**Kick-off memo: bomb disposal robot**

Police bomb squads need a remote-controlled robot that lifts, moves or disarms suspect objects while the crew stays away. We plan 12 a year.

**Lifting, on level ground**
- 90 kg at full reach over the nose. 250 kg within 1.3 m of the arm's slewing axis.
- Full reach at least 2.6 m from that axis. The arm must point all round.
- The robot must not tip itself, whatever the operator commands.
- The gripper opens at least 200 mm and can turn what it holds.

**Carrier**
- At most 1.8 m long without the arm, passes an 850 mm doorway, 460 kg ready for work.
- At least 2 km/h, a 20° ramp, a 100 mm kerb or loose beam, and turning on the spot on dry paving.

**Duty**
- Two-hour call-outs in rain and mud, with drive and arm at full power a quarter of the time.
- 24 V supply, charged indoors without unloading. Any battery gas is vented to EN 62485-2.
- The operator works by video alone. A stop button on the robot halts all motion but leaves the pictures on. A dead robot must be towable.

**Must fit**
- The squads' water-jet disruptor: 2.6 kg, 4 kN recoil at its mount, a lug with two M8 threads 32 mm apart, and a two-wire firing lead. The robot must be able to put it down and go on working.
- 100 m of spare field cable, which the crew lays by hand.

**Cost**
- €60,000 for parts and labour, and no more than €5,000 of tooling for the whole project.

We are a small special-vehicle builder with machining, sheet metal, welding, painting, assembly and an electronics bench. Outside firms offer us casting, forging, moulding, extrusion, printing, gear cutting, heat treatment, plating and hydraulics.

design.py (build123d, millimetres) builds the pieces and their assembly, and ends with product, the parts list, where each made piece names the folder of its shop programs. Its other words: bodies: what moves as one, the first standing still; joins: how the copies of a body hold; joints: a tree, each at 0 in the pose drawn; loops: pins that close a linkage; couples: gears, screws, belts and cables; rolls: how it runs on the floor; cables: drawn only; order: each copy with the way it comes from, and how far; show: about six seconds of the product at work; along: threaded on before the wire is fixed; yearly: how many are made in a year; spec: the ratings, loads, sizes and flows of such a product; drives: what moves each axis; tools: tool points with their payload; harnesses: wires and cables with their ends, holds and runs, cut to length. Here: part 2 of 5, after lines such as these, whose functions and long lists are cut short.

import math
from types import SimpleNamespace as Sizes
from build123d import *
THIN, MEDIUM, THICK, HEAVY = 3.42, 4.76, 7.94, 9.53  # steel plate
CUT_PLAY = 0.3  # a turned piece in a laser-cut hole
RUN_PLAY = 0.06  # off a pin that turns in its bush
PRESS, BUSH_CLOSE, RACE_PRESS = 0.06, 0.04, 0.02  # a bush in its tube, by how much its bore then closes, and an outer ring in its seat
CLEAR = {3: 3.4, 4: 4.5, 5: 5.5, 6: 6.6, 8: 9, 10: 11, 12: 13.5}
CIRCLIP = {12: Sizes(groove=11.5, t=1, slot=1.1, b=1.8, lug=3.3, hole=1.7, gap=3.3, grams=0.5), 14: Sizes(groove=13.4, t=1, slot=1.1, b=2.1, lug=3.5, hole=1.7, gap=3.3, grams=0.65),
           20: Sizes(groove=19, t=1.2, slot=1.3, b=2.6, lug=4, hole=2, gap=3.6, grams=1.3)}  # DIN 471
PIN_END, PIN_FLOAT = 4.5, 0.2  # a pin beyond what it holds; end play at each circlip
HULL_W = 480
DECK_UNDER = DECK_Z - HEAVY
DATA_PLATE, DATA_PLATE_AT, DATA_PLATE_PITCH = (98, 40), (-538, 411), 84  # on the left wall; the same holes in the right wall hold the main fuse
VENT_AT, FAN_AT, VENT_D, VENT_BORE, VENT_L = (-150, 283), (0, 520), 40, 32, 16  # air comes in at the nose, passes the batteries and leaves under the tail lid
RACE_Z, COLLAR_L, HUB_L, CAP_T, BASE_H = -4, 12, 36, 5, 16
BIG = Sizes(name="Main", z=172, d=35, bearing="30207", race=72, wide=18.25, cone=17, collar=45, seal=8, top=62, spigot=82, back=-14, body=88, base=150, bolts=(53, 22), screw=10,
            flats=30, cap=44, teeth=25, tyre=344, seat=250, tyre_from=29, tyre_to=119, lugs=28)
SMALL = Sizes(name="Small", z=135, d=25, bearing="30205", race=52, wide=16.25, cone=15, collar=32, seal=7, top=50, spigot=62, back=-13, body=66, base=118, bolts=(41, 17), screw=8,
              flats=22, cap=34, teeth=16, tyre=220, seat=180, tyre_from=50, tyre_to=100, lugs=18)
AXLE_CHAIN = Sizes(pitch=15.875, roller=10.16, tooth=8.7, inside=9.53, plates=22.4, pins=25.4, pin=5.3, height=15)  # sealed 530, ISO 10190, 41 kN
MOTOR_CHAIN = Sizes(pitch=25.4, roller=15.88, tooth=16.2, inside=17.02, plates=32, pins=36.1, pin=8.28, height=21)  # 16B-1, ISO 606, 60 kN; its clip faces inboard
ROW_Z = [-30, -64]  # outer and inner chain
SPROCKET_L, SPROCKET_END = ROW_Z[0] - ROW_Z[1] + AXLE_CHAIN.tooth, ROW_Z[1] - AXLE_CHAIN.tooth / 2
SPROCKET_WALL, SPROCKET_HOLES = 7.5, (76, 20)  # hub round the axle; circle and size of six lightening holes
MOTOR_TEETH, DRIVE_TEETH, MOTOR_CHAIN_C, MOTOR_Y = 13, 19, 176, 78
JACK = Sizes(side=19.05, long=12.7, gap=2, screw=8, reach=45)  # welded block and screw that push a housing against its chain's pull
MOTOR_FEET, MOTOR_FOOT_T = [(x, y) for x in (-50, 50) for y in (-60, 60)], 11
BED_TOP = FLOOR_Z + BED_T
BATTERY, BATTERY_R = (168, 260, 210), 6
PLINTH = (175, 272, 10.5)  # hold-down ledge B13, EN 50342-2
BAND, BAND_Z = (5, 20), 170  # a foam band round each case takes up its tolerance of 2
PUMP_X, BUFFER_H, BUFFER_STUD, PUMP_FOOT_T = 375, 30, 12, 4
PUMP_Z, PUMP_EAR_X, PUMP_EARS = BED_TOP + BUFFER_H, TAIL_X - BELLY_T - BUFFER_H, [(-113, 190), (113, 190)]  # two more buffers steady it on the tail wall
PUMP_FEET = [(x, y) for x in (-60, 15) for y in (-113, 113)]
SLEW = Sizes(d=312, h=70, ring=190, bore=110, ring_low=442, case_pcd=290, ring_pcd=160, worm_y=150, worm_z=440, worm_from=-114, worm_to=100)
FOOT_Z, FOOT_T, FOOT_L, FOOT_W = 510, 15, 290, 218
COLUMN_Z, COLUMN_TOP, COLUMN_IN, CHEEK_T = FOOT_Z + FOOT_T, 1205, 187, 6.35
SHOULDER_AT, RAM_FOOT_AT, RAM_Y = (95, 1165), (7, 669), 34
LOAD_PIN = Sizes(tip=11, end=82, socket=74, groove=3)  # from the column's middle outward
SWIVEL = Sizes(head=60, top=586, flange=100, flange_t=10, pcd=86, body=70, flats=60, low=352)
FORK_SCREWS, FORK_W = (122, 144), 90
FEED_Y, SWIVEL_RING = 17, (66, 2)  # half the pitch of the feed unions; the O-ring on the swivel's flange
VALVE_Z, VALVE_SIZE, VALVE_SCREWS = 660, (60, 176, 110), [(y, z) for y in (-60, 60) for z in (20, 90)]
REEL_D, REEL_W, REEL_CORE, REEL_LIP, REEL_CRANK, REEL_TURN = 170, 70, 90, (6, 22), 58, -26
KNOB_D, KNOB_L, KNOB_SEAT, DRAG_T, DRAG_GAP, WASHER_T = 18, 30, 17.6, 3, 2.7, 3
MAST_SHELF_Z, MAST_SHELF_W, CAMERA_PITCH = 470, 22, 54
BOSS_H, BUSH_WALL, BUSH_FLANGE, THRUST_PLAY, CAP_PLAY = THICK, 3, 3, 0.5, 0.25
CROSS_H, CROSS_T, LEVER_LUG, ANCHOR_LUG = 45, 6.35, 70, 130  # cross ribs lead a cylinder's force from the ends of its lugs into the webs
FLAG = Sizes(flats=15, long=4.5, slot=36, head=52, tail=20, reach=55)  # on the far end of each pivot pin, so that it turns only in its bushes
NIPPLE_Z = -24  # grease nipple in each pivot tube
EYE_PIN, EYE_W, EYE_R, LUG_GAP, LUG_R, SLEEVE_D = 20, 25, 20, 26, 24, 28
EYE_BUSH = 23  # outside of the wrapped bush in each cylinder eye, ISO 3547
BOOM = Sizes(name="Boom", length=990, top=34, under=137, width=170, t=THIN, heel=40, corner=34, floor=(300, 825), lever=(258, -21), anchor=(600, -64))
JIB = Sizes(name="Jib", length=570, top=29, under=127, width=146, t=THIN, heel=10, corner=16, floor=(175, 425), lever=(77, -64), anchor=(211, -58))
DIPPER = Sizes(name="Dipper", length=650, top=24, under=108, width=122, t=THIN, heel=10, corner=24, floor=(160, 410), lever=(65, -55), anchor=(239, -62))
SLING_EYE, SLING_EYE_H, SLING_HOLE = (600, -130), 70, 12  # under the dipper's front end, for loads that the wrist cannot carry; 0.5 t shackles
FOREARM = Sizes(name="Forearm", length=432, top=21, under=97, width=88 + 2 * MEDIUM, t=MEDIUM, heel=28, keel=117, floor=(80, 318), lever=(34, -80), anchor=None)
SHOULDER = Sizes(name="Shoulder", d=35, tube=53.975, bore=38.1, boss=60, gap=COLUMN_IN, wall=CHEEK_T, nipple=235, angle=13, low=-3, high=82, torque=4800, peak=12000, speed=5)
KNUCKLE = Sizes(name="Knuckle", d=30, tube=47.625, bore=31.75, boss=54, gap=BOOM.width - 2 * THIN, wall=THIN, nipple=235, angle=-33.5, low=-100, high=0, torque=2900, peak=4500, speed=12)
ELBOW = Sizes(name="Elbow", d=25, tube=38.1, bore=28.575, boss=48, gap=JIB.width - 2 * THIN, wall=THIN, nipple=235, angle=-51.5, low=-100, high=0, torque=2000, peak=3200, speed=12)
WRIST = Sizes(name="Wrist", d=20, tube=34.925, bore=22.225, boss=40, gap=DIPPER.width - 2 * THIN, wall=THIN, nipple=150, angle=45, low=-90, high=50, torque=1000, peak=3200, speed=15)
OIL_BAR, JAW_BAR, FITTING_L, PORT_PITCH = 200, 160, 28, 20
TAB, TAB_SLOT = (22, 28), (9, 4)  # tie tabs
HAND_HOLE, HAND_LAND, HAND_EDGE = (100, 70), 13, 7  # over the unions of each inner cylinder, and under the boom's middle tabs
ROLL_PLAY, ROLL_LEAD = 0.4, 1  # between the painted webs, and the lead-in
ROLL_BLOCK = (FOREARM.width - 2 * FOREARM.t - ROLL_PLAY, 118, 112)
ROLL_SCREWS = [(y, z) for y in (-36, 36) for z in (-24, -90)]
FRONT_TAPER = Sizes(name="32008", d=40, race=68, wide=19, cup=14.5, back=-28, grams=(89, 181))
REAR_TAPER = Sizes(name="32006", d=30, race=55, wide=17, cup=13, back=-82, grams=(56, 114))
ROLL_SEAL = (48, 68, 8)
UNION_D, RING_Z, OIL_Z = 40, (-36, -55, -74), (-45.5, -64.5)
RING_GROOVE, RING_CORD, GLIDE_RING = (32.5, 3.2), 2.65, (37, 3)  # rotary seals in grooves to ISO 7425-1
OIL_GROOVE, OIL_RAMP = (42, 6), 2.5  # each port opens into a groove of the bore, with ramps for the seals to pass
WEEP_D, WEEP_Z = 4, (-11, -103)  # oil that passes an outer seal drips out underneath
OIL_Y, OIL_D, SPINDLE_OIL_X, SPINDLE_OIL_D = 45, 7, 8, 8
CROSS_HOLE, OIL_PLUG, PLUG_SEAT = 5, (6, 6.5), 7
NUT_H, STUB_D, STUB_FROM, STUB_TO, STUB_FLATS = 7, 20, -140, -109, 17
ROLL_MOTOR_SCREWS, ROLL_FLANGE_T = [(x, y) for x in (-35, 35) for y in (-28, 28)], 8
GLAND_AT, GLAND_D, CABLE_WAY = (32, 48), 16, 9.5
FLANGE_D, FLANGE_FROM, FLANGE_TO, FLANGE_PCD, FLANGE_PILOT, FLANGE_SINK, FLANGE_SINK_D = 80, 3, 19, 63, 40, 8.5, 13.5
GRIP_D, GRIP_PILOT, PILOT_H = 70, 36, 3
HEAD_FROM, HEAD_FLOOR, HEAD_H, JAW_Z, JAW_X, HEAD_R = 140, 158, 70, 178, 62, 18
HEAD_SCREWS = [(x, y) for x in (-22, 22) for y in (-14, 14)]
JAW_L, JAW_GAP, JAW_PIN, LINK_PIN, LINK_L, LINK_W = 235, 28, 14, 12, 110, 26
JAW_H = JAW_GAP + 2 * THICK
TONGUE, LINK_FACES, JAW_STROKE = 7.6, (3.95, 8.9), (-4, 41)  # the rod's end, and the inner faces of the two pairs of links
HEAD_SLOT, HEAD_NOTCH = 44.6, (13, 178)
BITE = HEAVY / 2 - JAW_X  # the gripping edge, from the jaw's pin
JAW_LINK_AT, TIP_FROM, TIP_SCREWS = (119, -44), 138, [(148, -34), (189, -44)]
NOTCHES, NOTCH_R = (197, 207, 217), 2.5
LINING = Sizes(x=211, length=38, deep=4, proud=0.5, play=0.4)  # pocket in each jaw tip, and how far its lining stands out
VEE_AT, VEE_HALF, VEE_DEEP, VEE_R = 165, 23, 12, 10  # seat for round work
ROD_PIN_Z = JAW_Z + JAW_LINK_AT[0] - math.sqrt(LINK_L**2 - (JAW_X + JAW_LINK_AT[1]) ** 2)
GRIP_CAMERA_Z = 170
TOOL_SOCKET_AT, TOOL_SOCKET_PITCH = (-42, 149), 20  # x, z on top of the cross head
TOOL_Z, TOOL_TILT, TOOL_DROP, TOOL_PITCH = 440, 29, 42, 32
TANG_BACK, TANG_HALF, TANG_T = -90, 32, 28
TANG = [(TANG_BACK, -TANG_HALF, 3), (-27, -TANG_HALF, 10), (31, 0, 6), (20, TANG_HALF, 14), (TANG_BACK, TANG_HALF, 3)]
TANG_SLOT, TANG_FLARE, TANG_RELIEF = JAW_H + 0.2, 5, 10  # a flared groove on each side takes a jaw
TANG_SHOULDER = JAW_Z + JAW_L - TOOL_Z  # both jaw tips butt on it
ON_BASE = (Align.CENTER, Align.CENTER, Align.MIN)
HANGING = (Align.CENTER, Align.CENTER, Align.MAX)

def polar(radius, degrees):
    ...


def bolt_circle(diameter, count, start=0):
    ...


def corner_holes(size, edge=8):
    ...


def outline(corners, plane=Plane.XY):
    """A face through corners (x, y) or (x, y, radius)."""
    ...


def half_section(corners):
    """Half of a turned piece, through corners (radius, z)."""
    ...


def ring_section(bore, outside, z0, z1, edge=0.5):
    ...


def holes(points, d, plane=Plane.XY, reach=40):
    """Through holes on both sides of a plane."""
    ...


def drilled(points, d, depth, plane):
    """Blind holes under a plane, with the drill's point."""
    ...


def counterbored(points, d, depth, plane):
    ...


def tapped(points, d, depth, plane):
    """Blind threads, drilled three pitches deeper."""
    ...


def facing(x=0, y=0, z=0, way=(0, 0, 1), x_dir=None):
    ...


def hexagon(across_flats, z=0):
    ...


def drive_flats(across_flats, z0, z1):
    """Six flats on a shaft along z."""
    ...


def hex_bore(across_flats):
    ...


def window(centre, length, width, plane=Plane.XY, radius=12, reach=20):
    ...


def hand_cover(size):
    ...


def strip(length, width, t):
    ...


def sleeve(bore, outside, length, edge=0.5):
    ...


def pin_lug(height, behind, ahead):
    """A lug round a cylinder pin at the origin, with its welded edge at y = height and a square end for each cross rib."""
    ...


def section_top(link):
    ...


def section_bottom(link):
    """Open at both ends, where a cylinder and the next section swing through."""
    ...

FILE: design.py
def make_arm_cover():
    return hand_cover(HAND_HOLE)


def make_boom_top():
    return section_top(BOOM)


def make_jib_top():
    return section_top(JIB)


def make_dipper_top():
    return section_top(DIPPER)


def make_forearm_top():
    return section_top(FOREARM)


def make_boom_bottom():
    return section_bottom(BOOM)


def make_jib_bottom():
    return section_bottom(JIB)


def make_dipper_bottom():
    return section_bottom(DIPPER)


def make_forearm_bottom():
    return section_bottom(FOREARM)


def make_boom_lug():
    return pin_lug(BOOM.top - THIN - BOOM.lever[1], LEVER_LUG, LEVER_LUG)


def make_boom_anchor():
    return pin_lug(BOOM.top - THIN - BOOM.anchor[1], ANCHOR_LUG, LUG_R)


def make_dipper_eye():
    """Welded outside a web, with its hole below the web's edge, where a shackle passes."""
    with BuildPart() as eye:
        extrude(outline([(-LUG_R, -LUG_R, LUG_R - 1), (LUG_R, -LUG_R, LUG_R - 1), (LUG_R, SLING_EYE_H), (-LUG_R, SLING_EYE_H)]), THICK)
        holes([(0, 0)], SLING_HOLE)
    return eye.part


def section_spine(link, own):
    """Ties the pivot tube, the rod's pin and the next cylinder's anchor to the top plate."""
    roof, (x, y) = link.top - THIN, link.lever
    last = link.anchor or link.lever
    ahead = [(last[0] + LUG_R, last[1] - LUG_R, LUG_R - 1), (last[0] + LUG_R, roof)]
    with BuildPart() as spine:
        extrude(outline([(12, roof), (12, 0), (0, 0), (0, -own.tube / 2 - 12, 6), (x - 20, y - LUG_R, LUG_R - 1), *ahead]), THICK)
        holes([(0, 0)], own.tube + CUT_PLAY)
        holes([p for p in (link.lever, link.anchor) if p], EYE_PIN)
    return spine.part


def make_jib_spine():
    return section_spine(JIB, KNUCKLE)


def make_dipper_spine():
    return section_spine(DIPPER, ELBOW)


def make_forearm_spine():
    return section_spine(FOREARM, WRIST)


def cross_rib(link):
    return strip(CROSS_H, link.width - 2 * link.t, CROSS_T)


def make_boom_rib():
    return cross_rib(BOOM)


def make_jib_rib():
    return cross_rib(JIB)


def make_dipper_rib():
    return cross_rib(DIPPER)


def make_forearm_rib():
    return cross_rib(FOREARM)


def make_tie_tab():
    x, y = TAB[0] / 2, TAB[1]
    with BuildPart() as tab:
        extrude(outline([(-x, 0), (x, 0), (x, y, 5), (-x, y, 5)]), THIN)
        window((0, 7), *TAB_SLOT, radius=1.8)
    return tab.part


def tube_half(pivot):
    return pivot.gap / 2 - THRUST_PLAY - BUSH_FLANGE


def nipple_plane(pivot):
    return facing(*polar(pivot.tube / 2, pivot.nipple), NIPPLE_Z, (*polar(1, pivot.nipple), 0), (0, 0, 1))


def pivot_tube(pivot):
    half, r, seat = tube_half(pivot), pivot.tube / 2, pivot.d / 2 + BUSH_WALL
    end = [(r, half - 0.5), (r - 0.5, half), (seat + 0.7, half), (seat, half - 0.7)]
    with BuildPart() as tube:
        revolve(half_section(end + [(a, -z) for a, z in end[::-1]]), Axis.Z)
        holes([(0, 0)], 6, nipple_plane(pivot), reach=10)
    return tube.part


def pivot_bush(pivot):
    bore, r, flange = (pivot.d + BUSH_CLOSE) / 2, (pivot.d + PRESS) / 2 + BUSH_WALL, pivot.d / 2 + 7
    with BuildPart() as bush:
        revolve(half_section([(bore + 0.5, -pivot.d), (r - 0.5, -pivot.d), (r, 1.5 - pivot.d), (r, 0), (flange, 0), (flange, BUSH_FLANGE - 0.5), (flange - 0.5, BUSH_FLANGE),
                              (bore + 0.5, BUSH_FLANGE), (bore, BUSH_FLANGE - 0.5), (bore, 0.5 - pivot.d)]), Axis.Z)
    return bush.part


def pivot_boss(pivot):
    bore, r = pivot.d / 2, pivot.boss / 2
    with BuildPart() as boss:
        revolve(half_section([(bore + 0.5, -pivot.wall), (r - 4.5, -pivot.wall), (r - 4, 0.5 - pivot.wall), (r - 4, 0), (r, 0), (r, BOSS_H - 0.5), (r - 0.5, BOSS_H),
                              (bore + 1, BOSS_H), (bore, BOSS_H - 1), (bore, 0.5 - pivot.wall)]), Axis.Z)
    return boss.part


def boss_face(pivot):
    return pivot.gap / 2 + pivot.wall + BOSS_H


def pin_ends(pivot):
    """The near cap seats on the pin's end and leaves the webs straight; the far one clamps the flag on the shoulder of the flats."""
    return -boss_face(pivot) - CAP_PLAY, boss_face(pivot) + FLAG.long


def pin_profile(pivot):
    (near, far), r = pin_ends(pivot), (pivot.d - RUN_PLAY) / 2
    return [(r - 1, near), (r, near + 2), (r, far - 1), (r - 1, far)]


def pivot_pin(pivot):
    near, far = pin_ends(pivot)
    with BuildPart() as pin:
        revolve(half_section([(0, near), *pin_profile(pivot), (0, far)]), Axis.Z)
        with Locations(*[(0, s * (FLAG.flats + pivot.d) / 2, far) for s in (-1, 1)]):
            Box(pivot.d, pivot.d, FLAG.long, align=HANGING, mode=Mode.SUBTRACT)
        for s, z in ((-1, near), (1, far)):
            tapped([(0, 0)], 10, 20, facing(z=z, way=(0, 0, s)))
    return pin.part


def make_pin_flag():
    head, tail = FLAG.head / 2, FLAG.tail / 2
    slant = math.degrees(math.acos((head - tail) / FLAG.reach))
    (x0, y0), (x1, y1) = polar(head, slant), polar(tail, slant)
    with BuildPart() as flag:
        with BuildSketch():
            Circle(head)
            with Locations((FLAG.reach, 0)):
                Circle(tail)
            add(outline([(x0, y0), (x0, -y0), (FLAG.reach + x1, -y1), (FLAG.reach + x1, y1)]))
        extrude(amount=MEDIUM)
        window((0, 0), FLAG.slot, FLAG.flats + 0.1, radius=1.5)
        holes([(FLAG.reach, 0)], CLEAR[8])
    return flag.part


def make_flag_post():
    with BuildPart() as post:
        Cylinder(FLAG.tail / 2, BOSS_H, align=ON_BASE)
        holes([(0, 0)], 8)
    return post.part


def pivot_cap(pivot):
    return sleeve(CLEAR[10], pivot.boss, CAP_T, 1)


def clip_end(d, z):
    """The end of a pin, with the groove of a circlip that holds what reaches to z."""
    r, clip, near, tip = (d - RUN_PLAY) / 2, CIRCLIP[d], z + PIN_FLOAT, z + PIN_END
    return [(r, near), (clip.groove / 2, near), (clip.groove / 2, near + clip.slot), (r, near + clip.slot), (r, tip - 1), (r - 1, tip), (0, tip)]


def clip_pin(d, span):
    """A ground pin with a circlip groove on each side of span."""
    end = clip_end(d, span / 2)
    with BuildPart() as pin:
        revolve(half_section(end + [(a, -z) for a, z in end[::-1]]), Axis.Z)
    return pin.part


def make_shoulder_tube():
    return pivot_tube(SHOULDER)


def make_shoulder_bush():
    return pivot_bush(SHOULDER)


def make_shoulder_boss():
    return pivot_boss(SHOULDER)


def make_shoulder_pin():
    return pivot_pin(SHOULDER)


def make_shoulder_cap():
    return pivot_cap(SHOULDER)


def make_knuckle_tube():
    return pivot_tube(KNUCKLE)


def make_knuckle_bush():
    return pivot_bush(KNUCKLE)


def make_knuckle_boss():
    return pivot_boss(KNUCKLE)


def make_knuckle_pin():
    return pivot_pin(KNUCKLE)


def make_knuckle_cap():
    return pivot_cap(KNUCKLE)


def make_elbow_tube():
    return pivot_tube(ELBOW)


def make_elbow_bush():
    return pivot_bush(ELBOW)


def make_elbow_boss():
    return pivot_boss(ELBOW)


def make_elbow_pin():
    return pivot_pin(ELBOW)


def make_elbow_cap():
    return pivot_cap(ELBOW)


def make_wrist_tube():
    return pivot_tube(WRIST)


def make_wrist_bush():
    return pivot_bush(WRIST)


def make_wrist_boss():
    return pivot_boss(WRIST)


def make_wrist_pin():
    return pivot_pin(WRIST)


def make_wrist_cap():
    return pivot_cap(WRIST)


ROD_SPAN = LUG_GAP + 2 * THICK
REEL_STACK = REEL_W + DRAG_GAP + WASHER_T
EYE_OUT = RAM_Y + EYE_W / 2 + 0.5


def make_reel_axle():
    """z runs outward from the cheek; it is welded on the inside."""
    r, root = (EYE_PIN - RUN_PLAY) / 2, -CHEEK_T - 4
    with BuildPart() as stub:
        revolve(half_section([(0, root), (r - 1, root), (r, root + 1), *clip_end(EYE_PIN, REEL_STACK - PIN_FLOAT)]), Axis.Z)
    return stub.part


def make_boom_pin():
    return clip_pin(EYE_PIN, BOOM.width)


def make_jib_pin():
    return clip_pin(EYE_PIN, JIB.width)


def make_dipper_pin():
    return clip_pin(EYE_PIN, DIPPER.width)


def make_rod_pin():
    return clip_pin(EYE_PIN, ROD_SPAN)


def make_boom_sleeve():
    return sleeve(EYE_PIN + 0.5, SLEEVE_D, BOOM.width / 2 - THIN - EYE_OUT - 0.4)


# ======== Roll unit and gripper
def roll_bore():
    """From the rear face to the front: rear bearing seat, rotary union, front bearing and seal seat."""
    rear, front, union, back = (REAR_TAPER.race - RACE_PRESS) / 2, (FRONT_TAPER.race - RACE_PRESS) / 2, UNION_D / 2, -ROLL_BLOCK[2]
    floor, half = OIL_GROOVE[0] / 2, OIL_GROOVE[1] / 2
    grooves = [p for z in sorted(OIL_Z) for p in ((union, z - half - OIL_RAMP), (floor, z - half), (floor, z + half), (union, z + half + OIL_RAMP))]
    return [(rear + 0.5, back), (rear, back + 0.5), (rear, REAR_TAPER.back), (rear - 3.5, REAR_TAPER.back), (rear - 3.5, REAR_TAPER.back + 2), (union, REAR_TAPER.back + 2), *grooves,
            (union, FRONT_TAPER.back - 3), (union + 1, FRONT_TAPER.back - 2), (front - 4, FRONT_TAPER.back - 2), (front - 4, FRONT_TAPER.back), (front, FRONT_TAPER.back), (front, -0.5), (front + 0.5, 0)]


def make_roll_housing():
    width, height, length = ROLL_BLOCK
    rear = facing(z=-length, way=(0, 0, -1), x_dir=(-1, 0, 0))
    with BuildPart() as housing:
        Box(width, height, length, align=HANGING)
        chamfer(housing.edges().group_by(Axis.Z)[0], ROLL_LEAD)
        revolve(half_section([(0, -length), *roll_bore(), (0, 0)]), Axis.Z, mode=Mode.SUBTRACT)
        for s, z in zip((-1, 1), OIL_Z):
            x = s * PORT_PITCH / 2
            drilled([(-x, OIL_Y)], OIL_D, length + z + 4, rear)
            counterbored([(-x, OIL_Y)], 8, 10, rear)  # M8 x 1 oil port
            top = facing(x, height / 2, z, (0, 1, 0))
            drilled([(0, 0)], CROSS_HOLE, height / 2 - 12, top)
            counterbored([(0, 0)], OIL_PLUG[0], PLUG_SEAT, top)
            tapped([(y, s * z) for y, z in ROLL_SCREWS], 8, 16, facing(s * width / 2, way=(s, 0, 0)))
        tapped(ROLL_MOTOR_SCREWS, 5, 14, rear)
        counterbored([(0, z) for z in WEEP_Z], WEEP_D, height / 2, facing(y=-height / 2, way=(0, -1, 0)))
        holes([GLAND_AT], CABLE_WAY, reach=length)
        drilled([GLAND_AT], GLAND_D - 1.5, 13, Plane.XY)
        counterbored([GLAND_AT], GLAND_D, 10.5, Plane.XY)  # M16 x 1.5 cable gland
    return housing.part


def spindle_profile():
    """From the tail to the gripper flange, without the grooves."""
    stub, rear, land, front, seal, flange = (STUB_D - 0.03) / 2, REAR_TAPER.d / 2, (UNION_D - 0.12) / 2, (FRONT_TAPER.d + 0.02) / 2, ROLL_SEAL[0] / 2, FLANGE_D / 2
    shoulder, pilot, nose = FRONT_TAPER.back + FRONT_TAPER.wide, (FLANGE_PILOT - 0.05) / 2, FLANGE_TO + PILOT_H
    return [(stub - 1, STUB_FROM), (stub, STUB_FROM + 1), (stub, STUB_TO), (rear - 1.2, STUB_TO), (rear, STUB_TO + 1.2), (rear, REAR_TAPER.back + 2), (land - 0.7, REAR_TAPER.back + 2),
            (land, REAR_TAPER.back + 3.5), (land, FRONT_TAPER.back - 2), (front, FRONT_TAPER.back), (front, shoulder), (seal - 0.5, shoulder), (seal, shoulder + 1), (seal, FLANGE_FROM),
            (flange - 0.5, FLANGE_FROM), (flange, FLANGE_FROM + 0.5), (flange, FLANGE_TO - 0.5), (flange - 0.5, FLANGE_TO), (pilot, FLANGE_TO), (pilot, nose - 0.5), (pilot - 0.5, nose)]


def spindle_grooves():
    """Floor diameter, width and middle of each seal groove and the thread's relief."""
    return [(*RING_GROOVE, z) for z in RING_Z] + [(27.7, 3, REAR_TAPER.back - REAR_TAPER.wide + 1.5)]


def make_roll_spindle():
    nose = FLANGE_TO + PILOT_H
    with BuildPart() as spindle:
        revolve(half_section([(0, STUB_FROM), *spindle_profile(), (0, nose)]), Axis.Z)
        for floor, width, z in spindle_grooves():
            revolve(half_section([(floor / 2, z - width / 2), (UNION_D, z - width / 2), (UNION_D, z + width / 2), (floor / 2, z + width / 2)]), Axis.Z, mode=Mode.SUBTRACT)
        for s, z in zip((-1, 1), OIL_Z):
            drilled([(s * SPINDLE_OIL_X, 0)], SPINDLE_OIL_D, nose - z + 3, facing(z=nose))
            drilled([(0, 0)], 4, UNION_D / 2 - SPINDLE_OIL_X, facing(s * UNION_D / 2, 0, z, (s, 0, 0)))
        holes(bolt_circle(FLANGE_PCD, 6), CLEAR[8], facing(z=FLANGE_TO), reach=FLANGE_TO - FLANGE_FROM)
        counterbored(bolt_circle(FLANGE_PCD, 6), FLANGE_SINK_D, FLANGE_SINK, facing(z=FLANGE_FROM, way=(0, 0, -1)))
        drive_flats(STUB_FLATS, STUB_FROM, STUB_TO - 1)
    return spindle.part


def head_outline():
    """The notch lets the toggle pin in."""
    x, front, (half, floor) = JAW_X + HEAD_R, JAW_Z + HEAD_R, HEAD_NOTCH
    right = [(x - 14, HEAD_FROM), (x, HEAD_FLOOR, 8), (x, front, HEAD_R), (half, front, 4), (half, floor, 11)]
    return right + [(-a, *rest) for a, *rest in right[::-1]]


def make_cross_head():
    with BuildPart() as head:
        extrude(outline(head_outline(), Plane.XZ), HEAD_H / 2, both=True)
        with Locations((0, 0, HEAD_FLOOR)):
            Box(4 * JAW_X, HEAD_SLOT, HEAD_H, align=ON_BASE, mode=Mode.SUBTRACT)
        holes([(s * JAW_X, JAW_Z) for s in (-1, 1)], JAW_PIN, Plane.XZ)
        holes([(0, 0)], GRIP_PILOT, facing(z=HEAD_FROM), reach=HEAD_FLOOR - HEAD_FROM)
        holes(HEAD_SCREWS, CLEAR[8], facing(z=HEAD_FROM))
        holes([(s * CAMERA_PITCH / 2, 0) for s in (-1, 1)], 4, facing(0, HEAD_H / 2, GRIP_CAMERA_Z, (0, 1, 0)), reach=HEAD_H / 2)
        tapped(bolt_circle(TOOL_SOCKET_PITCH, 2), 4, 9, facing(TOOL_SOCKET_AT[0], HEAD_H / 2, TOOL_SOCKET_AT[1], (0, 1, 0)))
    return head.part


def jaw_point():
    """The back of the jaw, from its tip to the shoulder."""
    return [(JAW_L, BITE), (JAW_L, BITE + 7, 3), (TIP_FROM, -16)]


def jaw_vee():
    return [(VEE_AT - VEE_HALF, BITE), (VEE_AT, BITE + VEE_DEEP, VEE_R), (VEE_AT + VEE_HALF, BITE)]


def make_jaw_plate():
    heel = HEAD_R - 1
    with BuildPart() as plate:
        extrude(outline([(-heel, heel, heel), (-heel, -12, 15), (JAW_LINK_AT[0] - 10, BITE, 12), *jaw_vee(), *jaw_point(), (35, heel, 40)]), THICK)
        holes([(0, 0)], JAW_PIN)
        holes([JAW_LINK_AT], LINK_PIN)
        holes(TIP_SCREWS, CLEAR[6])
        holes([(x, BITE) for x in NOTCHES], 2 * NOTCH_R)
    return plate.part


def make_jaw_tip():
    with BuildPart() as tip:
        extrude(outline([(TIP_FROM, BITE), *jaw_vee(), *jaw_point()]), JAW_GAP / 2, both=True)
        holes(TIP_SCREWS, 6)
        with Locations((LINING.x, BITE)):
            Box(LINING.length, 2 * LINING.deep, 2 * JAW_GAP, mode=Mode.SUBTRACT)
    return tip.part


def make_jaw_lining():
    """Glued into the pocket of a jaw tip, between the jaw plates."""
    with BuildPart() as lining:
        with Locations((LINING.x, BITE + (LINING.deep - LINING.proud) / 2)):
            Box(LINING.length - LINING.play, LINING.deep + LINING.proud, JAW_GAP - LINING.play)
        holes([(x, BITE) for x in NOTCHES], 2 * NOTCH_R)
    return lining.part


def make_jaw_link():
    with BuildPart() as link:
        with BuildSketch():
            with Locations((LINK_L / 2, 0)):
                SlotCenterToCenter(LINK_L, LINK_W)
        extrude(amount=MEDIUM)
        holes([(0, 0), (LINK_L, 0)], LINK_PIN)
    return link.part


TOGGLE_SPAN = 2 * (LINK_FACES[1] + MEDIUM)


def make_jaw_sleeve():
    return sleeve(JAW_PIN + 0.5, 25, JAW_GAP)


def make_link_sleeve():
    return sleeve(LINK_PIN + 0.2, 20, 2 * LINK_FACES[1] - 0.2)


def make_link_washer():
    return sleeve(LINK_PIN + 0.2, 20, JAW_GAP / 2 - LINK_FACES[1] - 0.1)


def make_jaw_pin():
    return clip_pin(JAW_PIN, HEAD_H)


def make_link_pin():
    return clip_pin(LINK_PIN, JAW_H)


def make_toggle_pin():
    return clip_pin(LINK_PIN, TOGGLE_SPAN)


def make_tool_tang():
    """The jaws pinch its web; the walls of the grooves keep the tool's aim, and the shoulder takes its recoil."""
    wall, floor, face = TANG_SLOT / 2, HEAVY / 2, TANG_T / 2
    side = [(wall, floor), (wall, face - TANG_FLARE), (wall + TANG_FLARE, face)]
    with BuildPart() as tang:
        extrude(outline(TANG), face, both=True)
        for s in (-1, 1):
            groove = [(y, s * z) for y, z in side] + [(-y, s * z) for y, z in side[::-1]]
            extrude(outline(groove, Plane.YZ.offset(TANG_BACK)), TANG_SHOULDER - TANG_BACK, (1, 0, 0), mode=Mode.SUBTRACT)
            with Locations((TANG_SHOULDER - TANG_RELIEF / 2, 0, s * (floor + face / 2))):
                Box(TANG_RELIEF, 3 * TANG_HALF, face, mode=Mode.SUBTRACT)
            window((TANG_BACK, 0), 2 * (TANG_SHOULDER - TANG_BACK), JAW_GAP + 1, facing(z=s * floor), radius=5, reach=LINING.proud + CUT_PLAY)  # clears the lining
        holes(bolt_circle(TOOL_PITCH, 2, TOOL_TILT), CLEAR[8])
    return tang.part


# ======== Standard parts
CAP_HEAD = {3: (5.5, 2.5), 4: (7, 3), 5: (8.5, 4), 6: (10, 5), 8: (13, 6), 10: (16, 8), 12: (18, 10)}  # ISO 4762: head, key
BUTTON_HEAD = {4: (7.6, 2.5), 5: (9.5, 3), 6: (10.5, 4), 8: (14, 5), 10: (17.5, 6)}  # ISO 7380: head, key


def screw(standard, d, length):
    r, top = d / 2, 0
    if standard == "ISO4762":
        (head, key), top = CAP_HEAD[d], d
        crown = [(r, 0), (head / 2, 0), (head / 2, 0.9 * d), (0.45 * head, d)]
    elif standard == "ISO7380":
        (head, key), top = BUTTON_HEAD[d], 0.55 * d
        crown = [(r, 0), (head / 2, 0), (head / 2, 0.15 * top), (0.38 * head, 0.72 * top, 0.6 * d), (0.23 * head, top)]
    elif standard == "ISO10642":
        key, crown = 0.6 * d, [(r, -0.62 * d), (1.12 * d, 0)]
    else:  # ISO 4026 set screw
        key, crown = r, [(r, 0)]
    with BuildPart() as part:
        revolve(half_section([(0, -length), (r - 0.5, -length), (r, 0.5 - length), *crown, (0, top)]), Axis.Z)
        extrude(hexagon(key, top), -0.38 * d, mode=Mode.SUBTRACT)
    return part.part


def make_grease_nipple():
    top = 10.5
    with BuildPart() as nipple:
        with BuildSketch():
            RegularPolygon(3.5, 6, major_radius=False, rotation=30)
        extrude(amount=3)
        revolve(half_section([(0, -5.5), (2.4, -5.5), (3, -4.9), (3, 3), (2.45, 4.4), (2.45, 5.8), (3.25, 6.8), (3.25, 7.9), (1.6, top), (1, top), (1, top - 0.5), (0, top - 0.5)]), Axis.Z)
        with Locations((0, 0, top - 0.9)):
            Sphere(0.9)
        counterbored([(0, 0)], 2.5, 8.5, facing(z=3))
    return nipple.part


def make_oil_plug():
    """As set: its ball has spread it into the wall."""
    with BuildPart() as plug:
        Cylinder(OIL_PLUG[0] / 2 + 0.04, OIL_PLUG[1], align=ON_BASE)
        chamfer(plug.edges().group_by(Axis.Z)[0], 0.7)
        counterbored([(0, 0)], 4, 0.5, facing(z=OIL_PLUG[1]))
    return plug.part


def vent(fan):
    """Its hood opens toward -y."""
    with BuildPart() as part:
        revolve(half_section([(VENT_BORE / 2, -VENT_L), (VENT_D / 2, -VENT_L), (VENT_D / 2, 0), (24, 0), (24, 14, 3), (0, 14), (0, 12), (VENT_BORE / 2, 12)]), Axis.Z)
        window((0, 7), 28, 8, facing(y=-16, way=(0, -1, 0)), radius=2, reach=10)
        if fan:
            rod_along(facing(z=-VENT_L), 15, 12)
            block((-VENT_BORE / 2 - 1, VENT_BORE / 2 + 1), (-1.5, 1.5), (-VENT_L, 2 - VENT_L))
    return part.part


def insert_nut(d, across_flats, height):
    with BuildPart() as nut:
        extrude(hexagon(across_flats), height - 1.8)
        Cylinder(across_flats / 2 - 0.5, height, align=ON_BASE)
        holes([(0, 0)], d)
    return nut.part


def make_battery_band():
    with BuildPart() as band:
        with BuildSketch():
            RectangleRounded(BATTERY[0] + 2 * BAND[0], BATTERY[1] + 2 * BAND[0], BATTERY_R + BAND[0])
            RectangleRounded(*BATTERY[:2], BATTERY_R, mode=Mode.SUBTRACT)
        extrude(amount=BAND[1])
    return band.part


FLANGE_HEAD = {8: (13, 18, 8), 10: (15, 22, 9), 12: (16, 26, 11.5)}  # DIN 6921: across flats, flange, height


def flange_bolt(d, length):
    (flats, flange, height), r = FLANGE_HEAD[d], d / 2
    with BuildPart() as bolt:
        revolve(half_section([(0, -length), (r - 0.6, -length), (r, 0.6 - length), (r, 0), (flange / 2, 0), (flange / 2, 0.15 * d), (flats / 2 - 0.5, d / 3), (0, d / 3)]), Axis.Z)
        extrude(hexagon(flats), height)
    return bolt.part


def make_jack_screw():
    with BuildPart() as bolt:
        Cylinder(JACK.screw / 2, JACK.reach, align=HANGING)
        chamfer(bolt.edges().group_by(Axis.Z)[0], 0.5)
        extrude(hexagon(13), 5.3)
    return bolt.part


def lock_nut(d, across_flats, height):
    with BuildPart() as nut:
        extrude(hexagon(across_flats), height)
        holes([(0, 0)], d)
    return nut.part


def plain_ring(bore, outside, height):
    with BuildPart() as ring:
        Cylinder(outside / 2, height, align=ON_BASE)
        holes([(0, 0)], bore, reach=height)
    return ring.part


def make_spindle_nut():
    with BuildPart() as nut:
        revolve(ring_section(REAR_TAPER.d, 45, 0, NUT_H), Axis.Z)
        with PolarLocations(22.5, 4):
            Box(4, 5, NUT_H, align=ON_BASE, mode=Mode.SUBTRACT)
    return nut.part


def circlip(d):
    clip = CIRCLIP[d]
    inner, across = clip.groove / 2, clip.gap / 2 + clip.hole
    down = math.sqrt((inner + clip.lug - clip.hole) ** 2 - across**2)
    with BuildPart() as ring:
        with BuildSketch() as flat:
            with Locations((0, 0.2 * clip.b)):
                Circle(inner + 0.8 * clip.b)
            with Locations((-across, -0.6 * inner), (across, -0.6 * inner)):
                Rectangle(2 * clip.hole, inner + clip.lug, align=(Align.CENTER, Align.MAX))
            Circle(inner + clip.lug, mode=Mode.INTERSECT)
            Circle(inner, mode=Mode.SUBTRACT)
            Rectangle(clip.gap, inner + 2 * clip.lug, align=(Align.CENTER, Align.MAX), mode=Mode.SUBTRACT)
            fillet(flat.vertices(), 0.15 * clip.b)
            with Locations((-across, -down), (across, -down)):
                Circle(clip.hole / 2, mode=Mode.SUBTRACT)
        extrude(amount=clip.t)
    return ring.part


def o_ring(bore, cord):
    with BuildPart() as ring:
        Torus((bore + cord) / 2, cord / 2)
    return ring.part


def lip_seal(bore, outside, width):
    a, b = bore / 2, outside / 2
    with BuildPart() as seal:
        revolve(half_section([(a, 1), (a + 2.5, 1), (a + 2.5, width - 2), (b - 2, width - 2), (b - 2, 0), (b, 0), (b, width), (a + 1, width), (a, 3)]), Axis.Z)
    return seal.part


def taper_ring(bearing, inner):
    """The cup's back lies on z = 0. The cone is drawn with its rollers as one."""
    bore, r = bearing.d / 2, bearing.race / 2
    low, high = r - 5, r - 1.5
    with BuildPart() as ring:
        if inner:
            revolve(half_section([(bore, 0), (low - 0.05, 0), (high - 0.05, bearing.cup), (bore + 5, bearing.wide), (bore + 1, bearing.wide), (bore, bearing.wide - 1)]), Axis.Z)
        else:
            revolve(half_section([(low, 0), (r - 1, 0), (r, 1), (r, bearing.cup), (high, bearing.cup)]), Axis.Z)
    return ring.part


# Taper roller bearings of the axles, ISO 355: 30207 (C0 56 kN) and 30205 (C0 33.5 kN)
# Width of the outer ring, corner radius at the backs, middle diameter and number of the rollers, their lean from the shaft's axis,
# the height where the cones meet, and the way from there to a roller's middle
BIG.taper = Sizes(cup=15, corner=1.5, roller=8.7, count=17, lean=11.931, apex=-117.359, reach=129.395)
SMALL.taper = Sizes(cup=13, corner=1, roller=6.3, count=16, lean=11.921, apex=-82.886, reach=93.196)
TAPER_ANGLE = 13.856  # outer raceway from the axis


def taper_outer_ring(axle):
    taper, slope = axle.taper, math.tan(math.radians(TAPER_ANGLE))
    with BuildPart() as ring:
        Cylinder(axle.race / 2, taper.cup, align=ON_BASE)
        fillet(ring.edges().filter_by(GeomType.CIRCLE).sort_by(Axis.Z)[0], taper.corner)
        Cone(0.04 - taper.apex * slope, 0.04 + (taper.cup - taper.apex) * slope, taper.cup, align=ON_BASE, mode=Mode.SUBTRACT)
    return ring.part

def taper_inner_ring(axle):
    taper, front = axle.taper, axle.wide - axle.cone
    half = math.radians(TAPER_ANGLE - taper.lean)  # the roller's own taper
    slope = math.tan(math.radians(taper.lean) - half)
    long = 0.68 * axle.cone
    low, high = axle.wide - 0.87 * axle.cone, axle.wide - 0.19 * axle.cone  # the raceway lies between two ribs
    r_low, r_high = (low - taper.apex) * slope + 0.05, (high - taper.apex) * slope + 0.05
    cage = (axle.d + axle.race) / 4 + 0.2 * taper.roller
    flare = 0.41 * axle.cone * math.tan(math.radians(taper.lean))
    with BuildPart() as ring:
        with Locations((0, 0, (low + high) / 2)):
            Cone(cage - flare, cage + flare, 0.82 * axle.cone)
            Cone(cage - flare - 0.12 * taper.roller, cage + flare - 0.12 * taper.roller, 0.82 * axle.cone, mode=Mode.SUBTRACT)
        with Locations(*[Rot(0, 0, 360 * k / taper.count) * Pos(0, 0, taper.apex) * Rot(0, taper.lean, 0) * Pos(0, 0, taper.reach) for k in range(taper.count)]):
            Cone((taper.reach - long / 2) * math.tan(half), (taper.reach + long / 2) * math.tan(half), long)
        with BuildSketch(Plane.XZ):
            Polygon((axle.d / 2, front), (r_low + 0.12 * taper.roller, front), (r_low + 0.12 * taper.roller, low), (r_low, low), (r_high, high),
                    (r_high + 0.35 * taper.roller, high), (r_high + 0.35 * taper.roller, axle.wide), (axle.d / 2, axle.wide), align=None)
        revolve(axis=Axis.Z)
        fillet(ring.edges().filter_by(GeomType.CIRCLE).group_by(Axis.Z)[-1].sort_by(SortBy.RADIUS)[0], taper.corner)
    return ring.part


def cable_gland(d, bore):
    r = d / 2
    with BuildPart() as gland:
        revolve(half_section([(bore / 2, -8), (r, -8), (r, 5.5), (r + 2.3, 5.5), (r + 2.3, 16), (r, 22), (bore / 2, 22)]), Axis.Z)
        extrude(hexagon(d + 3), 3.5)
        holes([(0, 0)], bore)
    return gland.part


def rubber_buffer(stud):
    with BuildPart() as buffer:
        Cylinder(15, BUFFER_H, align=ON_BASE)
        if stud:
            Cylinder(4, BUFFER_STUD, align=HANGING)
        else:
            counterbored([(0, 0)], 8, 10, facing(way=(0, 0, -1)))
        counterbored([(0, 0)], 8, 10, facing(z=BUFFER_H))
    return buffer.part


# ======== Tyres, sprockets and chains
def tyre(axle):
    r, seat, width = axle.tyre / 2, axle.seat / 2 - 0.3, axle.tyre_to - axle.tyre_from
    with BuildPart() as part:
        revolve(half_section([(seat, axle.tyre_from), (r, axle.tyre_from, width / 7), (r, axle.tyre_to, width / 7), (seat, axle.tyre_to)]), Axis.Z)
        for z, turn in ((axle.tyre_from, 0), (axle.tyre_to, 180 / axle.lugs)):  # staggered tread
            with Locations((0, 0, z)):
                with PolarLocations(r, axle.lugs, turn):
                    Box(width / 6, 13, 0.9 * width, mode=Mode.SUBTRACT)
    return part.part


def pitch_radius(chain, teeth):
    return chain.pitch / 2 / math.sin(math.pi / teeth)


def tooth_ring(chain, teeth, z):
    """The outline of a sprocket, with a gap on +x."""
    r, seat = pitch_radius(chain, teeth), chain.roller / 2 + 0.05
    foot, tip = Vector(r, 0) + Vector(polar(seat, 120)), Vector(polar(r + 0.22 * chain.pitch, 180 / teeth * 0.92))
    edges = []
    for k in range(teeth):
        a, b, c, d, e = (p.rotate(Axis.Z, 360 * k / teeth) for p in (Vector(tip.X, -tip.Y), Vector(foot.X, -foot.Y), Vector(r - seat, 0), foot, tip))
        edges += [Edge.make_line(a, b), Edge.make_three_point_arc(b, c, d), Edge.make_line(d, e), Edge.make_line(e, a.rotate(Axis.Z, 360 / teeth))]
    return Pos(0, 0, z) * Face(Wire(edges))


def axle_sprocket(axle, rows, driven=False):
    """Rings for the axle chains on one hub; on the rear axle also the motor chain's, which so drives the other axles directly."""
    with BuildPart() as sprocket:
        extrude([tooth_ring(AXLE_CHAIN, axle.teeth, z) for z in rows], AXLE_CHAIN.tooth / 2, both=True)
        with Locations((0, 0, SPROCKET_END)):
            Cylinder(axle.d / 2 + SPROCKET_WALL, SPROCKET_L, align=ON_BASE)
        if driven:
            extrude(Rot(0, 0, -360 / axle.teeth) * tooth_ring(MOTOR_CHAIN, DRIVE_TEETH, ROW_Z[1]), MOTOR_CHAIN.tooth / 2, both=True)
            counterbored([(0, 0)], axle.cap + 2, CAP_T, facing(z=SPROCKET_END))
        if axle is BIG:
            holes(bolt_circle(SPROCKET_HOLES[0], 6), SPROCKET_HOLES[1], facing(z=ROW_Z[1]))
        hex_bore(axle.flats)
    return sprocket.part


def make_motor_sprocket():
    with BuildPart() as sprocket:
        extrude(tooth_ring(MOTOR_CHAIN, MOTOR_TEETH, 0), MOTOR_CHAIN.tooth / 2, both=True)
        with Locations((0, 0, MOTOR_CHAIN.tooth / 2)):
            Cylinder(BIG.d / 2 + SPROCKET_WALL, HUB_L, align=HANGING)
        hex_bore(BIG.flats)
    return sprocket.part


def roller_chain(size, large, small, centre):
    """Closed round a large sprocket at the origin and a small one at centre. Both have a gap on +x."""
    wheels = [(Vector(), large), (Vector(centre), small)]
    heading = math.degrees(math.atan2(centre[1], centre[0]))
    spread = math.degrees(math.acos((pitch_radius(size, large) - pitch_radius(size, small)) / math.hypot(*centre)))
    wraps = [(heading + spread, heading + 360 - spread), (heading - spread, heading + spread)]

    def rim(k, degrees, out=0):
        return wheels[k][0] + Vector(polar(pitch_radius(size, wheels[k][1]) + out, degrees))

    def loop(out):
        arcs = [Edge.make_three_point_arc(rim(k, a, out), rim(k, (a + b) / 2, out), rim(k, b, out)) for k, (a, b) in enumerate(wraps)]
        return Wire([arcs[0], Edge.make_line(arcs[0] @ 1, arcs[1] @ 0), arcs[1], Edge.make_line(arcs[1] @ 1, arcs[0] @ 0)])

    rollers = []
    for k in (0, 1):
        first, last = (a * wheels[k][1] / 360 for a in wraps[k])
        rollers += [rim(k, n * 360 / wheels[k][1]) for n in range(math.ceil(first), math.floor(last) + 1)]
        start, end = rim(k, wraps[k][1]), rim(1 - k, wraps[1 - k][0])
        behind, ahead = last % 1 * size.pitch, -wraps[1 - k][0] * wheels[1 - k][1] / 360 % 1 * size.pitch
        run = behind + (end - start).length + ahead
        count = round(run / size.pitch)
        rollers += [start + (end - start).normalized() * (n * run / count - behind) for n in range(1, count)]
    plates = Face(loop(size.height / 2), [loop(-size.height / 2)])  # the link plates of one side as a band
    with BuildPart() as chain:
        for s in (-1, 1):
            extrude(Pos(0, 0, s * size.plates / 2) * plates, (size.plates - size.inside) / 2, (0, 0, -s))
        with Locations(*rollers):
            Cylinder(size.roller / 2, size.plates - 1)
            Cylinder(size.pin / 2, size.pins)
    return chain.part


# ======== Motors and hydraulic units
def rod_along(plane, d, length):
    with Locations(plane.location):
        Cylinder(d / 2, length, align=ON_BASE)


def block(x, y, z):
    """A box between the pairs x, y and z."""
    with Locations((sum(x) / 2, sum(y) / 2, sum(z) / 2)):
        Box(abs(x[1] - x[0]), abs(y[1] - y[0]), abs(z[1] - z[0]))


def studs(points, z, d=6):
    """Terminal studs, each with its nut standing clear of the cable lug."""
    for x, y in points:
        rod_along(facing(x, y, z - 1), d, d + 6)
        extrude(Pos(x, y) * hexagon(1.6 * d, z + d - 3), 5)


PLUG = {"Micro-Fit 2x1": (6.9, 6.9, 6), "Micro-Fit 2x2": (6.9, 6.9, 6), "Micro-Fit 2x3": (9.9, 6.9, 6), "Micro-Fit 2x4": (12.9, 6.9, 6), "Mini-Fit 2x2": (9.6, 9.6, 9),
        "XT60": (15.8, 8.2, 7.5), "Deutsch 12": (33.5, 16, 14), "M8 3": (8, 8, 7), "M8 4": (8, 8, 7), "M12 8": (12, 12, 9), "M23 17": (23, 23, 12), "push-pull 3": (9, 9, 10), "SMA": (6.4, 6.4, 4)}  # width, height, depth


def sockets(table):
    for plug, mouth in table.values():
        width, height, depth = PLUG[plug]
        if plug == "M8 4":  # threaded
            counterbored([(0, 0)], width, depth, mouth)
        else:
            window((0, 0), width + 0.4, height + 0.4, mouth, 0.45 * height if plug.startswith(("M8", "M12", "M23", "SMA", "Deutsch", "push-pull")) else 0.5, depth)
        with Locations(mouth.location):
            Box(width / 2, height / 3, depth, align=HANGING)  # contacts


def hose_end(plane, d=9):
    extrude(plane * hexagon(d + 3), 10)
    rod_along(plane, d, FITTING_L)


def port_pair(face):
    return [Plane(face.location * Pos(s * PORT_PITCH / 2, 0)) for s in (-1, 1)]


MOTOR_BOX = Sizes(front=-62, top=156, studs=[(-40, -16), (-40, 16)], lead=(-62, 0, 140), release=[(x, -62, 97) for x in (-237, -287)])


def make_travel_motor():
    """The output runs along y through the origin; the motor points to -x."""
    low = BED_TOP - BIG.z
    with BuildPart() as motor:
        block((-68, 68), (-48, 48), (low, 108))
        fillet(motor.edges().filter_by(Axis.Y).group_by(Axis.Z)[-1], 14)
        block((-65, 68), (-71, 71), (low, low + MOTOR_FOOT_T))
        for d, length in ((114, 190), (100, 228), (60, 238)):  # motor, brake, encoder
            rod_along(facing(-68, 0, 60, (-1, 0, 0)), d, length)
        block((MOTOR_BOX.front, -15), (-34, 34), (100, MOTOR_BOX.top))
        studs(MOTOR_BOX.studs, MOTOR_BOX.top)
        for x, y, z in MOTOR_BOX.release:  # cable stop and lever of the brake's hand release
            block((x - 3, x + 3), (y - 6, -25), (z - 5, z + 5))
            holes([(0, 0)], 5.5, facing(x, y, z, (1, 0, 0)), reach=4)
        holes(MOTOR_FEET, CLEAR[10], facing(z=low))
        holes([(0, 0)], 40.1, Plane.XZ, reach=50)
    return motor.part


MOTOR_REACH = HULL_W / 2 + ROW_Z[1] - MOTOR_Y  # from the gearbox's middle to its chain


def make_travel_motor_shaft():
    shoulder, end = MOTOR_CHAIN.tooth / 2 - HUB_L, MOTOR_CHAIN.tooth / 2 - 1
    with BuildPart() as shaft:
        revolve(half_section([(0, -MOTOR_REACH - 48), (20, -MOTOR_REACH - 48), (20, shoulder), (BIG.d / 2, shoulder), (BIG.d / 2, end), (0, end)]), Axis.Z)
        drive_flats(BIG.flats, shoulder, end)
        tapped([(0, 0)], 10, 20, facing(z=end))
    return shaft.part


PUMP = Sizes(ports=[(-48, y, 250) for y in (-16, 16)], top=300, studs=[(-34, 92), (-10, 92), (14, 92)], lead=(-20, -60, 250))


def make_pump_unit():
    ear = PUMP_EAR_X - PUMP_X
    with BuildPart() as pump:
        block((-79, 79), (-95, 95), (0, 220))  # tank
        fillet(pump.edges().filter_by(Axis.Z), 15)
        block((-75, 30), (-128, 128), (0, PUMP_FOOT_T))
        block((ear - PUMP_FOOT_T, ear), (-128, 128), (PUMP_EARS[0][1] - 20, PUMP_EARS[0][1] + 20))
        holes(PUMP_EARS, CLEAR[8], facing(ear, way=(1, 0, 0)))
        block((-48, 60), (-60, 60), (220, 275))  # manifold with pump, relief valve and pressure sensor
        rod_along(facing(z=275), 114, 140)  # motor
        block((-45, 25), (50, 104), (250, PUMP.top))  # start relay
        studs(PUMP.studs, PUMP.top)
        rod_along(facing(45, -78, 220), 28, 18)  # filler cap
        for port in PUMP.ports:
            hose_end(facing(*port, (-1, 0, 0)), 14)
        holes(PUMP_FEET, CLEAR[8])
    return pump.part


def worm_plane():
    return facing(SLEW.worm_from, SLEW.worm_y, SLEW.worm_z, (-1, 0, 0))


def make_slewing_case():
    low = DECK_UNDER - SLEW.h
    with BuildPart() as case:
        rod_along(facing(z=low), SLEW.d, SLEW.h)
        rod_along(facing(SLEW.worm_from, SLEW.worm_y, SLEW.worm_z, (1, 0, 0)), 76, SLEW.worm_to - SLEW.worm_from)
        with Locations(worm_plane().location):
            Box(80, 80, 16, align=HANGING)
        holes([(0, 0)], SLEW.ring + 0.2, facing(z=low), reach=SLEW.h)
        revolve(half_section([(0, SLEW.worm_z - 6), (131, SLEW.worm_z - 6), (131, SLEW.worm_z + 19), (0, SLEW.worm_z + 19)]), Axis.Z, mode=Mode.SUBTRACT)
        counterbored([(0, 0)], 39.1, SLEW.worm_to - SLEW.worm_from - 10, worm_plane())
        counterbored(corner_holes((80, 80), 7), 6, 14, worm_plane())
        counterbored(bolt_circle(SLEW.case_pcd, 12, 15), 10, 20, facing(z=DECK_UNDER))
        counterbored([(0, y) for y in FORK_SCREWS], 6, 12, facing(z=low, way=(0, 0, -1)))
    return case.part


def make_slewing_ring():
    bore, r = SLEW.bore / 2, SLEW.ring / 2
    with BuildPart() as ring:
        revolve(half_section([(bore, SLEW.ring_low), (130, SLEW.ring_low), (130, SLEW.worm_z + 18), (r, SLEW.worm_z + 18), (r, FOOT_Z), (bore, FOOT_Z)]), Axis.Z)
        holes(bolt_circle(SLEW.ring_pcd, 12, 15), CLEAR[12], facing(z=FOOT_Z), reach=SLEW.h)
    return ring.part


def make_slewing_worm():
    with BuildPart() as worm:
        with Locations((0, 0, -4)):
            Cylinder(19.5, SLEW.worm_to - SLEW.worm_from - 14.2, align=HANGING)
        add(make_turret_motor_shaft(), mode=Mode.SUBTRACT)
    return worm.part


TURRET_MOTOR_LEAD = (-38, 0, 170)


def make_turret_motor():
    with BuildPart() as motor:
        Box(80, 80, 8, align=ON_BASE)
        Cylinder(38, 205, align=ON_BASE)
        holes(corner_holes((80, 80), 7), CLEAR[6])
        holes([(0, 0)], 20.1, reach=30.1)
    return motor.part


def make_turret_motor_shaft():
    with BuildPart() as shaft:
        Cylinder(10, 60)
        with Locations((-12, 0, -4), (12, 0, -4)):
            Box(10, 20, 30, align=HANGING, mode=Mode.SUBTRACT)  # two driving flats
    return shaft.part


SWIVEL_PORTS = [(SWIVEL.body / 2 - 9, y, SWIVEL.low + 21) for y in (-FEED_Y, FEED_Y)]
ROTOR_FACE = -11
ROTOR_PORTS, ROTOR_LEAD = [(ROTOR_FACE, y, COLUMN_Z + 16) for y in (-FEED_Y, FEED_Y)], (ROTOR_FACE, 22, SWIVEL.top - 7)
ROTOR_SOCKETS = {"arm": ("M23 17", facing(0, 0, SWIVEL.top - 18, (*polar(1, -48), 0.25), (*polar(1, 42), 0))), "tool": ("M8 3", facing(-19, -17, SWIVEL.top - 9, (0, -1, 0)))}  # sealed, IP67


def make_swivel_body():
    top, low = FOOT_Z - SWIVEL.flange_t - 0.2, DECK_UNDER - SLEW.h
    with BuildPart() as body:
        rod_along(facing(z=SWIVEL.low), SWIVEL.body, top - SWIVEL.low)
        with Locations(*[(s * (SWIVEL.flats / 2 + 5), 0, low - MEDIUM / 2) for s in (-1, 1)]):
            Box(10, SWIVEL.body, MEDIUM + 0.4, mode=Mode.SUBTRACT)  # slots for the torque fork
        for port in SWIVEL_PORTS:
            hose_end(facing(*port, (1, 0, 0)), 14)
        counterbored([(0, 0)], 40.1, 100, facing(z=top))
    return body.part


def make_swivel_rotor():
    under = FOOT_Z - SWIVEL.flange_t
    with BuildPart() as rotor:
        rod_along(facing(z=under - 100), 40, 100)
        rod_along(facing(z=under), SWIVEL.flange, SWIVEL.flange_t)
        rod_along(facing(z=FOOT_Z), SWIVEL.head, SWIVEL.top - FOOT_Z)
        with Locations((ROTOR_FACE + SWIVEL.head / 2, 0, COLUMN_Z + 4)):
            Box(SWIVEL.head, SWIVEL.head + 2, SWIVEL.head, align=ON_BASE, mode=Mode.SUBTRACT)
        for port in ROTOR_PORTS:
            hose_end(facing(*port, (1, 0, 0)), 14)
        rod_along(ROTOR_SOCKETS["arm"][1].offset(-17), 27, 17)
        counterbored([(0, 0)], 13, 15, ROTOR_SOCKETS["tool"][1].offset(15))
        sockets(ROTOR_SOCKETS)
        bore, cord = SWIVEL_RING
        revolve(half_section([(bore / 2 + r, FOOT_Z - z) for r, z in ((0, 0), (1.35 * cord, 0), (1.35 * cord, 0.77 * cord), (0, 0.77 * cord))]), Axis.Z, mode=Mode.SUBTRACT)
        holes(bolt_circle(SWIVEL.pcd, 4, 45), CLEAR[6], facing(z=under))
    return rotor.part


VALVE_SOCKETS = {"coils": ("Deutsch 12", facing(-21, 62, 0, (0, 0, -1)))}
VALVE_FEED = [facing(-20, y, 0, (0, 0, -1)) for y in (-FEED_Y, FEED_Y)]
VALVE_PORTS = [facing(-22, y, VALVE_SIZE[2]) for y in (-73, -42, -14, 14, 42, 73)]  # the outer pairs both belong to the shoulder section


def make_valve_bank():
    """Its back lies on x = 0 and its underside on z = 0."""
    deep, wide, high = VALVE_SIZE
    with BuildPart() as bank:
        block((-deep + 18, 0), (-wide / 2, wide / 2), (0, high))
        for y in range(-60, 61, 30):
            for z in (25, high - 25):
                rod_along(facing(-deep, y, z, (1, 0, 0)), 26, 20)  # coils
        for face in VALVE_PORTS:
            for port in port_pair(face):
                hose_end(port)
        for port in VALVE_FEED:
            hose_end(port, 14)
        sockets(VALVE_SOCKETS)
        counterbored(VALVE_SCREWS, 8, 14, Plane.YZ)
    return bank.part


def barrel_length(ram):
    return ram.stroke + 92


def ram_ports(ram):
    """The face of the counterbalance valve from which both hoses leave; x is the row of its ports."""
    out = ram.bore / 2 + 19
    return Plane((95, 0, out), (0, 1, 0), (1, 0, 0)) if ram.side_ports else Plane((barrel_length(ram) - 45, out, 0), (0, 0, 1), (-1, 0, 0))


KEEPER_Z = EYE_OUT + THICK
LOAD_SOCKETS = {"loop": ("M8 3", facing(EYE_PIN / 2 - 2, 0, LOAD_PIN.socket, (1, 0, 0)))}


def make_load_sensor():
    """The foot pin of a shoulder cylinder, gauged in both its shear planes. With a groove on each side it fits left and right."""
    r = (EYE_PIN - RUN_PLAY) / 2
    with BuildPart() as sensor:
        revolve(half_section([(0, LOAD_PIN.tip), (r - 1, LOAD_PIN.tip), (r, LOAD_PIN.tip + 1), (r, LOAD_PIN.end - 1), (r - 1, LOAD_PIN.end), (0, LOAD_PIN.end)]), Axis.Z)
        with Locations(*[(0, s * EYE_PIN / 2, KEEPER_Z + MEDIUM / 2) for s in (-1, 1)]):
            Box(EYE_PIN, 2 * LOAD_PIN.groove, MEDIUM + PIN_FLOAT, mode=Mode.SUBTRACT)
        counterbored([(0, 0)], 12, 3, LOAD_SOCKETS["loop"][1].offset(3))
        sockets(LOAD_SOCKETS)
    return sensor.part


def ram_eye(x, way):
    with Locations((x, 0)):
        Cylinder(EYE_R, EYE_W)
    block((x, x + way * 31), (-14, 14), (-EYE_W / 2, EYE_W / 2))
    holes([(x, 0)], EYE_BUSH)


def ram_barrel(ram):
    """The rear pin lies along z on the origin, and the rod points to +x."""
    front, ports = barrel_length(ram), ram_ports(ram)
    with BuildPart() as barrel:
        revolve(outline([(30, 0), (30, ram.bore / 2 + 2), (33, ram.bore / 2 + 5), (front - 2, ram.bore / 2 + 5), (front, ram.bore / 2 + 3), (front, ram.rod / 2 + 0.05),
                         (front - 25, ram.rod / 2 + 0.05), (front - 25, ram.bore / 2), (42, ram.bore / 2), (42, 0)]), Axis.X)
        ram_eye(0, 1)
        with Locations(ports.location * Pos(0, -2)):
            Box(38, 28, 40, align=HANGING)
        for port in port_pair(ports):
            hose_end(port)
    return barrel.part


def ram_rod(ram):
    """Its pin lies along z on the origin."""
    with BuildPart() as rod:
        rod_along(facing(42 - ram.closed, way=(1, 0, 0)), ram.bore - 0.1, 25)
        rod_along(facing(42 - ram.closed, way=(1, 0, 0)), ram.rod - 0.02, ram.closed - 70)
        ram_eye(0, -1)
    return rod.part


ROLL_MOTOR_L, ROLL_MOTOR_SOCKETS = 180, {"power": ("Micro-Fit 2x4", facing(35, 0, -96, (0, 0, -1), (0, 1, 0)))}


def make_roll_motor():
    with BuildPart() as motor:
        Box(84, 74, ROLL_FLANGE_T, align=HANGING)
        Cylinder(36, 95, align=HANGING)
        Cylinder(28, ROLL_MOTOR_L, align=HANGING)
        block((20, 42), (-9, 9), (-96, -74))
        sockets(ROLL_MOTOR_SOCKETS)
        Cylinder(REAR_TAPER.race / 2 - 0.03, 2, align=ON_BASE)
        holes(ROLL_MOTOR_SCREWS, CLEAR[5])
        holes([(0, 0)], 34.1, reach=34.1)
    return motor.part


def make_roll_motor_output():
    with BuildPart() as output:
        Cylinder(17, 34, align=HANGING)
        hex_bore(STUB_FLATS)
    return output.part


def make_port_fitting():
    with BuildPart() as fitting:
        Cylinder(4, 8, align=HANGING)
        hose_end(Plane.XY)
        holes([(0, 0)], 3)
    return fitting.part


JAW_PISTON = (40, 62)


def make_jaw_barrel():
    r, floor, (rear, front) = GRIP_D / 2, FLANGE_TO + PILOT_H, (z + travel for z, travel in zip(JAW_PISTON, JAW_STROKE))
    with BuildPart() as barrel:
        revolve(half_section([(0, floor), (FLANGE_PILOT / 2, floor), (FLANGE_PILOT / 2, FLANGE_TO + 0.6), (FLANGE_PILOT / 2 + 0.6, FLANGE_TO), (FLANGE_D / 2, FLANGE_TO), (FLANGE_D / 2, FLANGE_TO + 16),
                              (r, FLANGE_TO + 22), (r, HEAD_FROM), (GRIP_PILOT / 2 - 0.05, HEAD_FROM), (GRIP_PILOT / 2 - 0.05, HEAD_FROM + PILOT_H), (12.55, HEAD_FROM + PILOT_H),
                              (12.55, front), (25, front), (25, rear), (0, rear)]), Axis.Z)
        counterbored(bolt_circle(FLANGE_PCD, 6), 8, 15, facing(z=FLANGE_TO, way=(0, 0, -1)))
        counterbored(bolt_circle(2 * SPINDLE_OIL_X, 2), 13, 1.15, facing(z=floor, way=(0, 0, -1)))  # O-ring seats round the two ports
        counterbored(bolt_circle(2 * SPINDLE_OIL_X, 2), 5, 9, facing(z=floor, way=(0, 0, -1)))
        counterbored(HEAD_SCREWS, 8, 15, facing(z=HEAD_FROM))
    return barrel.part


def make_jaw_rod():
    with BuildPart() as rod:
        rod_along(facing(z=JAW_PISTON[0]), 49.9, JAW_PISTON[1] - JAW_PISTON[0])
        rod_along(facing(z=JAW_PISTON[0]), 25, ROD_PIN_Z + 16 - JAW_PISTON[0])
        with Locations(*[(0, s * (TONGUE / 2 + 10), ROD_PIN_Z - 17) for s in (-1, 1)]):
            Box(30, 20, 40, align=ON_BASE, mode=Mode.SUBTRACT)
        holes([(0, ROD_PIN_Z)], LINK_PIN, Plane.XZ)
    return rod.part


# ======== Electric units
POST_Y, POST_PITCH, POST_H = 105, 30, 4  # battery terminals


def make_battery():
    """Plus is on +y."""
    with BuildPart() as battery:
        Box(*BATTERY, align=ON_BASE)
        fillet(battery.edges().filter_by(Axis.Z), BATTERY_R)
        with BuildSketch():
            RectangleRounded(*PLINTH[:2], BATTERY_R)
        extrude(amount=PLINTH[2])
        for y in (-POST_Y, POST_Y):
            block((-26, 26), (y - 11, y + 11), (BATTERY[2], BATTERY[2] + POST_H))
            studs([(s * POST_PITCH / 2, y) for s in (-1, 1)], BATTERY[2] + POST_H, 8)
            window((0, y / 2.5), 110, 64, facing(z=BATTERY[2]), reach=22)  # handle, flush in the lid
            block((-56, 56), (y / 2.5 - 9, y / 2.5 + 9), (BATTERY[2] - 6, BATTERY[2]))
    return battery.part


FUSE = Sizes(top=12, studs=[(-25.4, -9), (25.4, -9)], control=(45, 10))


def make_main_fuse():
    with BuildPart() as fuse:
        Box(110, 40, FUSE.top, align=ON_BASE)
        block((-12, 12), (-18, 0), (FUSE.top, FUSE.top + 10))  # main fuse
        block((-10, 10), (7, 13), (FUSE.top, FUSE.top + 10))  # control fuse, fed from the same input
        studs(FUSE.studs, FUSE.top, 8)
        studs([FUSE.control], FUSE.top)
        counterbored(bolt_circle(DATA_PLATE_PITCH, 2), 5, 9, facing(way=(0, 0, -1)))
    return fuse.part


WALL_UNIT_W, WALL_STUD_Z, STUD_PITCH = 100, -47, 24
CONTACTOR = Sizes(deep=42, studs=[((1.5 - k) * STUD_PITCH, 55) for k in range(4)], sockets={"coil": ("Micro-Fit 2x1", facing(WALL_UNIT_W / 2, 28, -20, (1, 0, 0)))})
FUSE_BLOCK = Sizes(deep=30, studs=[((k - 3) * STUD_PITCH, 43) for k in range(7)],
                   sockets={"controller": ("Micro-Fit 2x1", facing(-30, 30, -12, (0, 1, 0))), "valves": ("Micro-Fit 2x2", facing(-10, 30, -12, (0, 1, 0)))})
